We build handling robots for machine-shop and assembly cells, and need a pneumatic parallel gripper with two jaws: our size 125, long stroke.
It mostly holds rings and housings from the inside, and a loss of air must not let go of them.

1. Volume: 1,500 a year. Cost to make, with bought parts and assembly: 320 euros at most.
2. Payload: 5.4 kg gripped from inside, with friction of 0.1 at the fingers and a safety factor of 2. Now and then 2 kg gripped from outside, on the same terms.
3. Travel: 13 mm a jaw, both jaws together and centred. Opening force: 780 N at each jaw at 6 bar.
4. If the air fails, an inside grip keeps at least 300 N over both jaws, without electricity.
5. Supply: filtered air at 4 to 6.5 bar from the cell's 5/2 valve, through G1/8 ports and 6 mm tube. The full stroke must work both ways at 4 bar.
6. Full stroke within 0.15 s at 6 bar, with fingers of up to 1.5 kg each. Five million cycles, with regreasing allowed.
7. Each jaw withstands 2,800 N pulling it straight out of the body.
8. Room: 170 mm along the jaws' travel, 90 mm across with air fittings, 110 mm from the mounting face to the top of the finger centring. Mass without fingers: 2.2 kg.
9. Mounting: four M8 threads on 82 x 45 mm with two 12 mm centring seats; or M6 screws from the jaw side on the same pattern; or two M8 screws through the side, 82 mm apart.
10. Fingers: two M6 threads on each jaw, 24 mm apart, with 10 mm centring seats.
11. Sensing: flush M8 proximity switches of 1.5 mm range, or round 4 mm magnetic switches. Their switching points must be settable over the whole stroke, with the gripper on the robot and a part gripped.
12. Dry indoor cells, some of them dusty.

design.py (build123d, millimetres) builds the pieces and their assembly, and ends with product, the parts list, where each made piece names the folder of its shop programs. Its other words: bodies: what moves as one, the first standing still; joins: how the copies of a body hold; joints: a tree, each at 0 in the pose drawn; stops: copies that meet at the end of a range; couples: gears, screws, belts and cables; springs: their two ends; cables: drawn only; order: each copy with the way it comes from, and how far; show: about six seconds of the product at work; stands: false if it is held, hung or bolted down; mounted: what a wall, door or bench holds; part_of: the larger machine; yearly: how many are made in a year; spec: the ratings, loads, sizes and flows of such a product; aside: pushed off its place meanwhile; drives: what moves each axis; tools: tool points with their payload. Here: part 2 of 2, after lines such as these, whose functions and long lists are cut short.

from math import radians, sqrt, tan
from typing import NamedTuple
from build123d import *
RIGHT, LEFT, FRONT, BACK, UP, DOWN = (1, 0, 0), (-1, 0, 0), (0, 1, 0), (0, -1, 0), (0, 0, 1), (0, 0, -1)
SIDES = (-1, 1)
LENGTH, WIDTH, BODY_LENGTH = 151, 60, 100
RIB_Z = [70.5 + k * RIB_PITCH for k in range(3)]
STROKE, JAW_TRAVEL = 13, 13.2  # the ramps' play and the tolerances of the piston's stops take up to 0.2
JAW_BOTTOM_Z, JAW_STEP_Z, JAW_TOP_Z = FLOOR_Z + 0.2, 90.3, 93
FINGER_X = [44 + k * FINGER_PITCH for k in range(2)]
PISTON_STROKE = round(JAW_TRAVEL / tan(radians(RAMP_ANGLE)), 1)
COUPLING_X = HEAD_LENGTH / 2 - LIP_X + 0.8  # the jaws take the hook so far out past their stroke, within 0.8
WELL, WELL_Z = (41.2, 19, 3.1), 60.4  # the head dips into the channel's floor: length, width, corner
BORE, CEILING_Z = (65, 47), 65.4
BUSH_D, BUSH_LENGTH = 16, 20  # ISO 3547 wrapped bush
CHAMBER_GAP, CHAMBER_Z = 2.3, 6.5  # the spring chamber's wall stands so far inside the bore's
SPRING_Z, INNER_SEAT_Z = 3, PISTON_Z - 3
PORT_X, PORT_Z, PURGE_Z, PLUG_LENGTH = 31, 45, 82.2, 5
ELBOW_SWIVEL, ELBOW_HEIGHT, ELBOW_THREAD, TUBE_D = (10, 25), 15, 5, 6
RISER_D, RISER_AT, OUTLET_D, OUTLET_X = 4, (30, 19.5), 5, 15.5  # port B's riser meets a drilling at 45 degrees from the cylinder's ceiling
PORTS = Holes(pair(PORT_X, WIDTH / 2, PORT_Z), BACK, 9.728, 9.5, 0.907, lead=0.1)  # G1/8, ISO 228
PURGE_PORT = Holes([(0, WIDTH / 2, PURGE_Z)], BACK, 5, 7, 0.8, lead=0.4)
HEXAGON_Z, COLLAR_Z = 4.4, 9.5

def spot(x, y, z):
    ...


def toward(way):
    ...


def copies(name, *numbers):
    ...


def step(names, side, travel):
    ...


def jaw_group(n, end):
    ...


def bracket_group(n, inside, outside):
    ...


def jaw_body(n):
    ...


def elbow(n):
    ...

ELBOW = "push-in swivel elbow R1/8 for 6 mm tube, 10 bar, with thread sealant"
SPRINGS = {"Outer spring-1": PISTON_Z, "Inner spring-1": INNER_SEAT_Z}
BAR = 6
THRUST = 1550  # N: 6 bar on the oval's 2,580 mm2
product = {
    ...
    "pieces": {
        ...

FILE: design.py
        "Port plug": {"bought": "hexalobular set screw DIN 34827 M5x5, with thread sealant", "material": "steel", "finish": "zinc steel", "grams": 0.6, "threads": [
            {"male": True, "d": PURGE_PORT.d, "pitch": PURGE_PORT.pitch, "from": [0, 0, 0], "to": [0, 0, -PLUG_LENGTH]}]},
        "Finger screw": {"bought": "ISO4762 M6x35", "finish": "zinc steel"},
        "Elbow stud": {"bought": ELBOW, "material": "brass", "finish": "nickel", "grams": 7, "threads": [
            {"male": True, "d": PORTS.d, "pitch": PORTS.pitch, "from": [0, 0, HEXAGON_Z], "to": [0, 0, -ELBOW_THREAD]}]},
        "Elbow body": {"bought": ELBOW, "material": "PBT-GF30", "finish": "black plastic", "grams": 1.5},
        "Elbow collet": {"bought": ELBOW, "material": "stainless steel 304", "finish": "stainless steel", "grams": 0.8},
        "Elbow release ring": {"bought": ELBOW, "material": "acetal (POM)", "finish": "#2f6fdc plastic", "grams": 0.2},
    },
    "bodies": {
        "housing": ["Housing-1"],
        "piston": ["Piston-1", "Wedge hook-1", "Piston screw-1", "Piston seal-1", "Centre seal-1", *copies("Magnet", 1, 2)],
        "left jaw": jaw_body(1),
        "right jaw": jaw_body(2),
    },
    "joins": [["Magnet-1", "Piston-1", "glue"], ["Magnet-2", "Piston-1", "glue"], ["Nameplate-1", "Housing-1", "glue"], ["Rod bush-1", "Housing-1", "press"]],
    "joints": [
        {"name": "piston", "type": "slide", "on": "housing", "moves": "piston", "at": spot(0, 0, WELL_Z - BUSH_LENGTH / 2), "axis": toward(DOWN), "range": [0, PISTON_STROKE]},
        {"name": "left jaw", "type": "slide", "on": "housing", "moves": "left jaw", "at": spot(-FINGER_X[0], 0, RIB_Z[1]), "axis": toward(RIGHT), "range": [0, JAW_TRAVEL]},
        {"name": "right jaw", "type": "slide", "on": "housing", "moves": "right jaw", "at": spot(FINGER_X[0], 0, RIB_Z[1]), "axis": toward(LEFT), "range": [0, JAW_TRAVEL]},
    ],
    "couples": [
        {"follows": "left jaw", "drive": "piston", "ratio": JAW_TRAVEL / PISTON_STROKE, "between": ["Base jaw-1", "Wedge hook-1"]},
        {"follows": "right jaw", "drive": "piston", "ratio": JAW_TRAVEL / PISTON_STROKE, "between": ["Base jaw-2", "Wedge hook-1"]},
    ],
    "stops": [
        {"joint": "piston", "at": 0, "between": ["Piston-1", "Housing-1"]},
        {"joint": "piston", "at": PISTON_STROKE, "between": ["Piston-1", "Spring housing-1"]},
    ],
    "springs": [{"copy": copy, "from": ["housing", spot(0, 0, SPRING_Z)], "to": ["piston", spot(0, 0, z)]} for copy, z in SPRINGS.items()],
    # The cylinder is cut into the housing; its peak is at 6.5 bar.
    "drives": [{"joint": "piston", "by": ["Housing-1", "Piston-1"], "rated": THRUST, "peak": 1680, "speed": 160, "brake": False}],
    "tools": [{"on": "Base jaw-2", "at": spot(sum(FINGER_X) / 2, 0, JAW_TOP_Z), "payload_kg": 5.4}],
    # Supply: filtered air at 4 to 6.5 bar from the cell's 5/2 valve, 85 cm3 a double stroke. Port A (left) feeds the spring
    # side and opens; port B (right) feeds the rod side and closes. Each also has a plugged M5 direct feed in the base.
    "cables": [],
    "order": [
        {"put": ["Housing-1"]},
        step(["Rod bush-1"], UP, 55),
        step(["Rod seal-1"], DOWN, 12),
        jaw_group(1, LEFT), step(["@jaw 1"], LEFT, 65),
        jaw_group(2, RIGHT), step(["@jaw 2"], RIGHT, 65),
        # With the jaws set out by COUPLING_X, one straight push couples the hook: its rod finds the bush, its wings pass the lips
        # and land on the ledges, and over the last 6 mm they draw both jaws home.
        {**step(["Wedge hook-1"], UP, 70), "aside": {copy: [side * COUPLING_X, 0, 0] for n, side in enumerate(SIDES, 1) for copy in jaw_body(n)[:4]}},
        {"group": "piston", "steps": [
            {"put": ["Piston-1"]}, step(copies("Magnet", 1, 2), UP, 10), step(["Piston seal-1"], UP, 10), step(["Centre seal-1"], UP, 42)]},
        step(["@piston"], DOWN, 40),
        step(["Piston screw-1"], DOWN, 30),
        # The spring housing is loaded standing on its base, with every loose part in a seat of its own.
        {"group": "spring housing", "steps": [
            {"put": ["Spring housing-1"]}, step(["Cover seal-1"], UP, 10),
            step([*copies("Centring sleeve", 5, 6), *copies("Passage seal", 1, 2, 3)], UP, 20), step(list(SPRINGS), UP, 45)]},
        # The piston's cup enters the springs at their free length, and a press holds the halves shut until the screws are tight
        step(["@spring housing"], DOWN, 70),
        step(copies("Cover screw", 1, 2, 3, 4), DOWN, 50),
        step(["Cover plate-1"], UP, 10),
        step(copies("Plate screw", 1, 2, 3, 4), UP, 15),
        bracket_group(1, RIGHT, LEFT), step(["@bracket 1"], DOWN, 60),
        bracket_group(2, LEFT, RIGHT), step(["@bracket 2"], DOWN, 60),
        step(copies("Bracket screw", 1, 2), DOWN, 65),
        step(["Groove stop-1"], DOWN, 62),
        step(["Stop screw-1", "Port plug-1", "Nameplate-1"], FRONT, 10),
        step(copies("Port plug", 2, 3), DOWN, 10),
        step(elbow(1), FRONT, 15),
        step(elbow(2), FRONT, 15),
        # Until fingers are fitted, the sleeves are a slip fit, and the screws are only run in to keep them from being lost.
        step(copies("Centring sleeve", 1, 2, 3, 4), UP, 10),
        step(copies("Finger screw", 1, 2, 3, 4), UP, 25),
    ],
    "show": [
        {"move": {"piston": PISTON_STROKE}, "seconds": 1.2},
        {"move": {"piston": 3}, "seconds": 1.2},
        {"move": {"piston": 3}, "seconds": 1},
        {"move": {"piston": PISTON_STROKE}, "seconds": 1.2},
        {"move": {"piston": 0}, "seconds": 1.4},
    ],
    "stands": False,
    "mounted": ["Spring housing-1"],
    "part_of": "handling robot",
    "spec": {
        "size": [LENGTH, None, None],
        "grams": 1920,  # 1,850 bare, and 70 for elbows, finger screws and sleeves
        "mates": [["Housing-1", "G1/8"], ["Spring housing-1", "M8"], ["Base jaw-1", "M6"], ["Base jaw-2", "M6"]],
        "work": [{"drive": "piston", "by": "fluid", "out": jaw, "travel": STROKE, "newtons": 780, "rated": THRUST} for jaw in ("left jaw", "right jaw")],
        "loads": [{"in": "Housing-1", "bar": 6.5}, {"in": "Spring housing-1", "bar": 6.5},
                  {"on": "Base jaw-2", "newtons": 2800, "way": toward(UP), "at": spot(sum(FINGER_X) / 2, 0, JAW_TOP_Z)}],
        "flows": [
            {"of": "air", "bar": BAR, "in": spot(-PORT_X, WIDTH / 2, PORT_Z), "out": spot(0, 0, CHAMBER_Z + 5), "bore": 2.5},
            {"of": "air", "bar": BAR, "in": spot(PORT_X, WIDTH / 2, PORT_Z), "out": spot(OUTLET_X + 1, RISER_AT[1], CEILING_Z + 1), "bore": 2.5},
        ],
    },
}
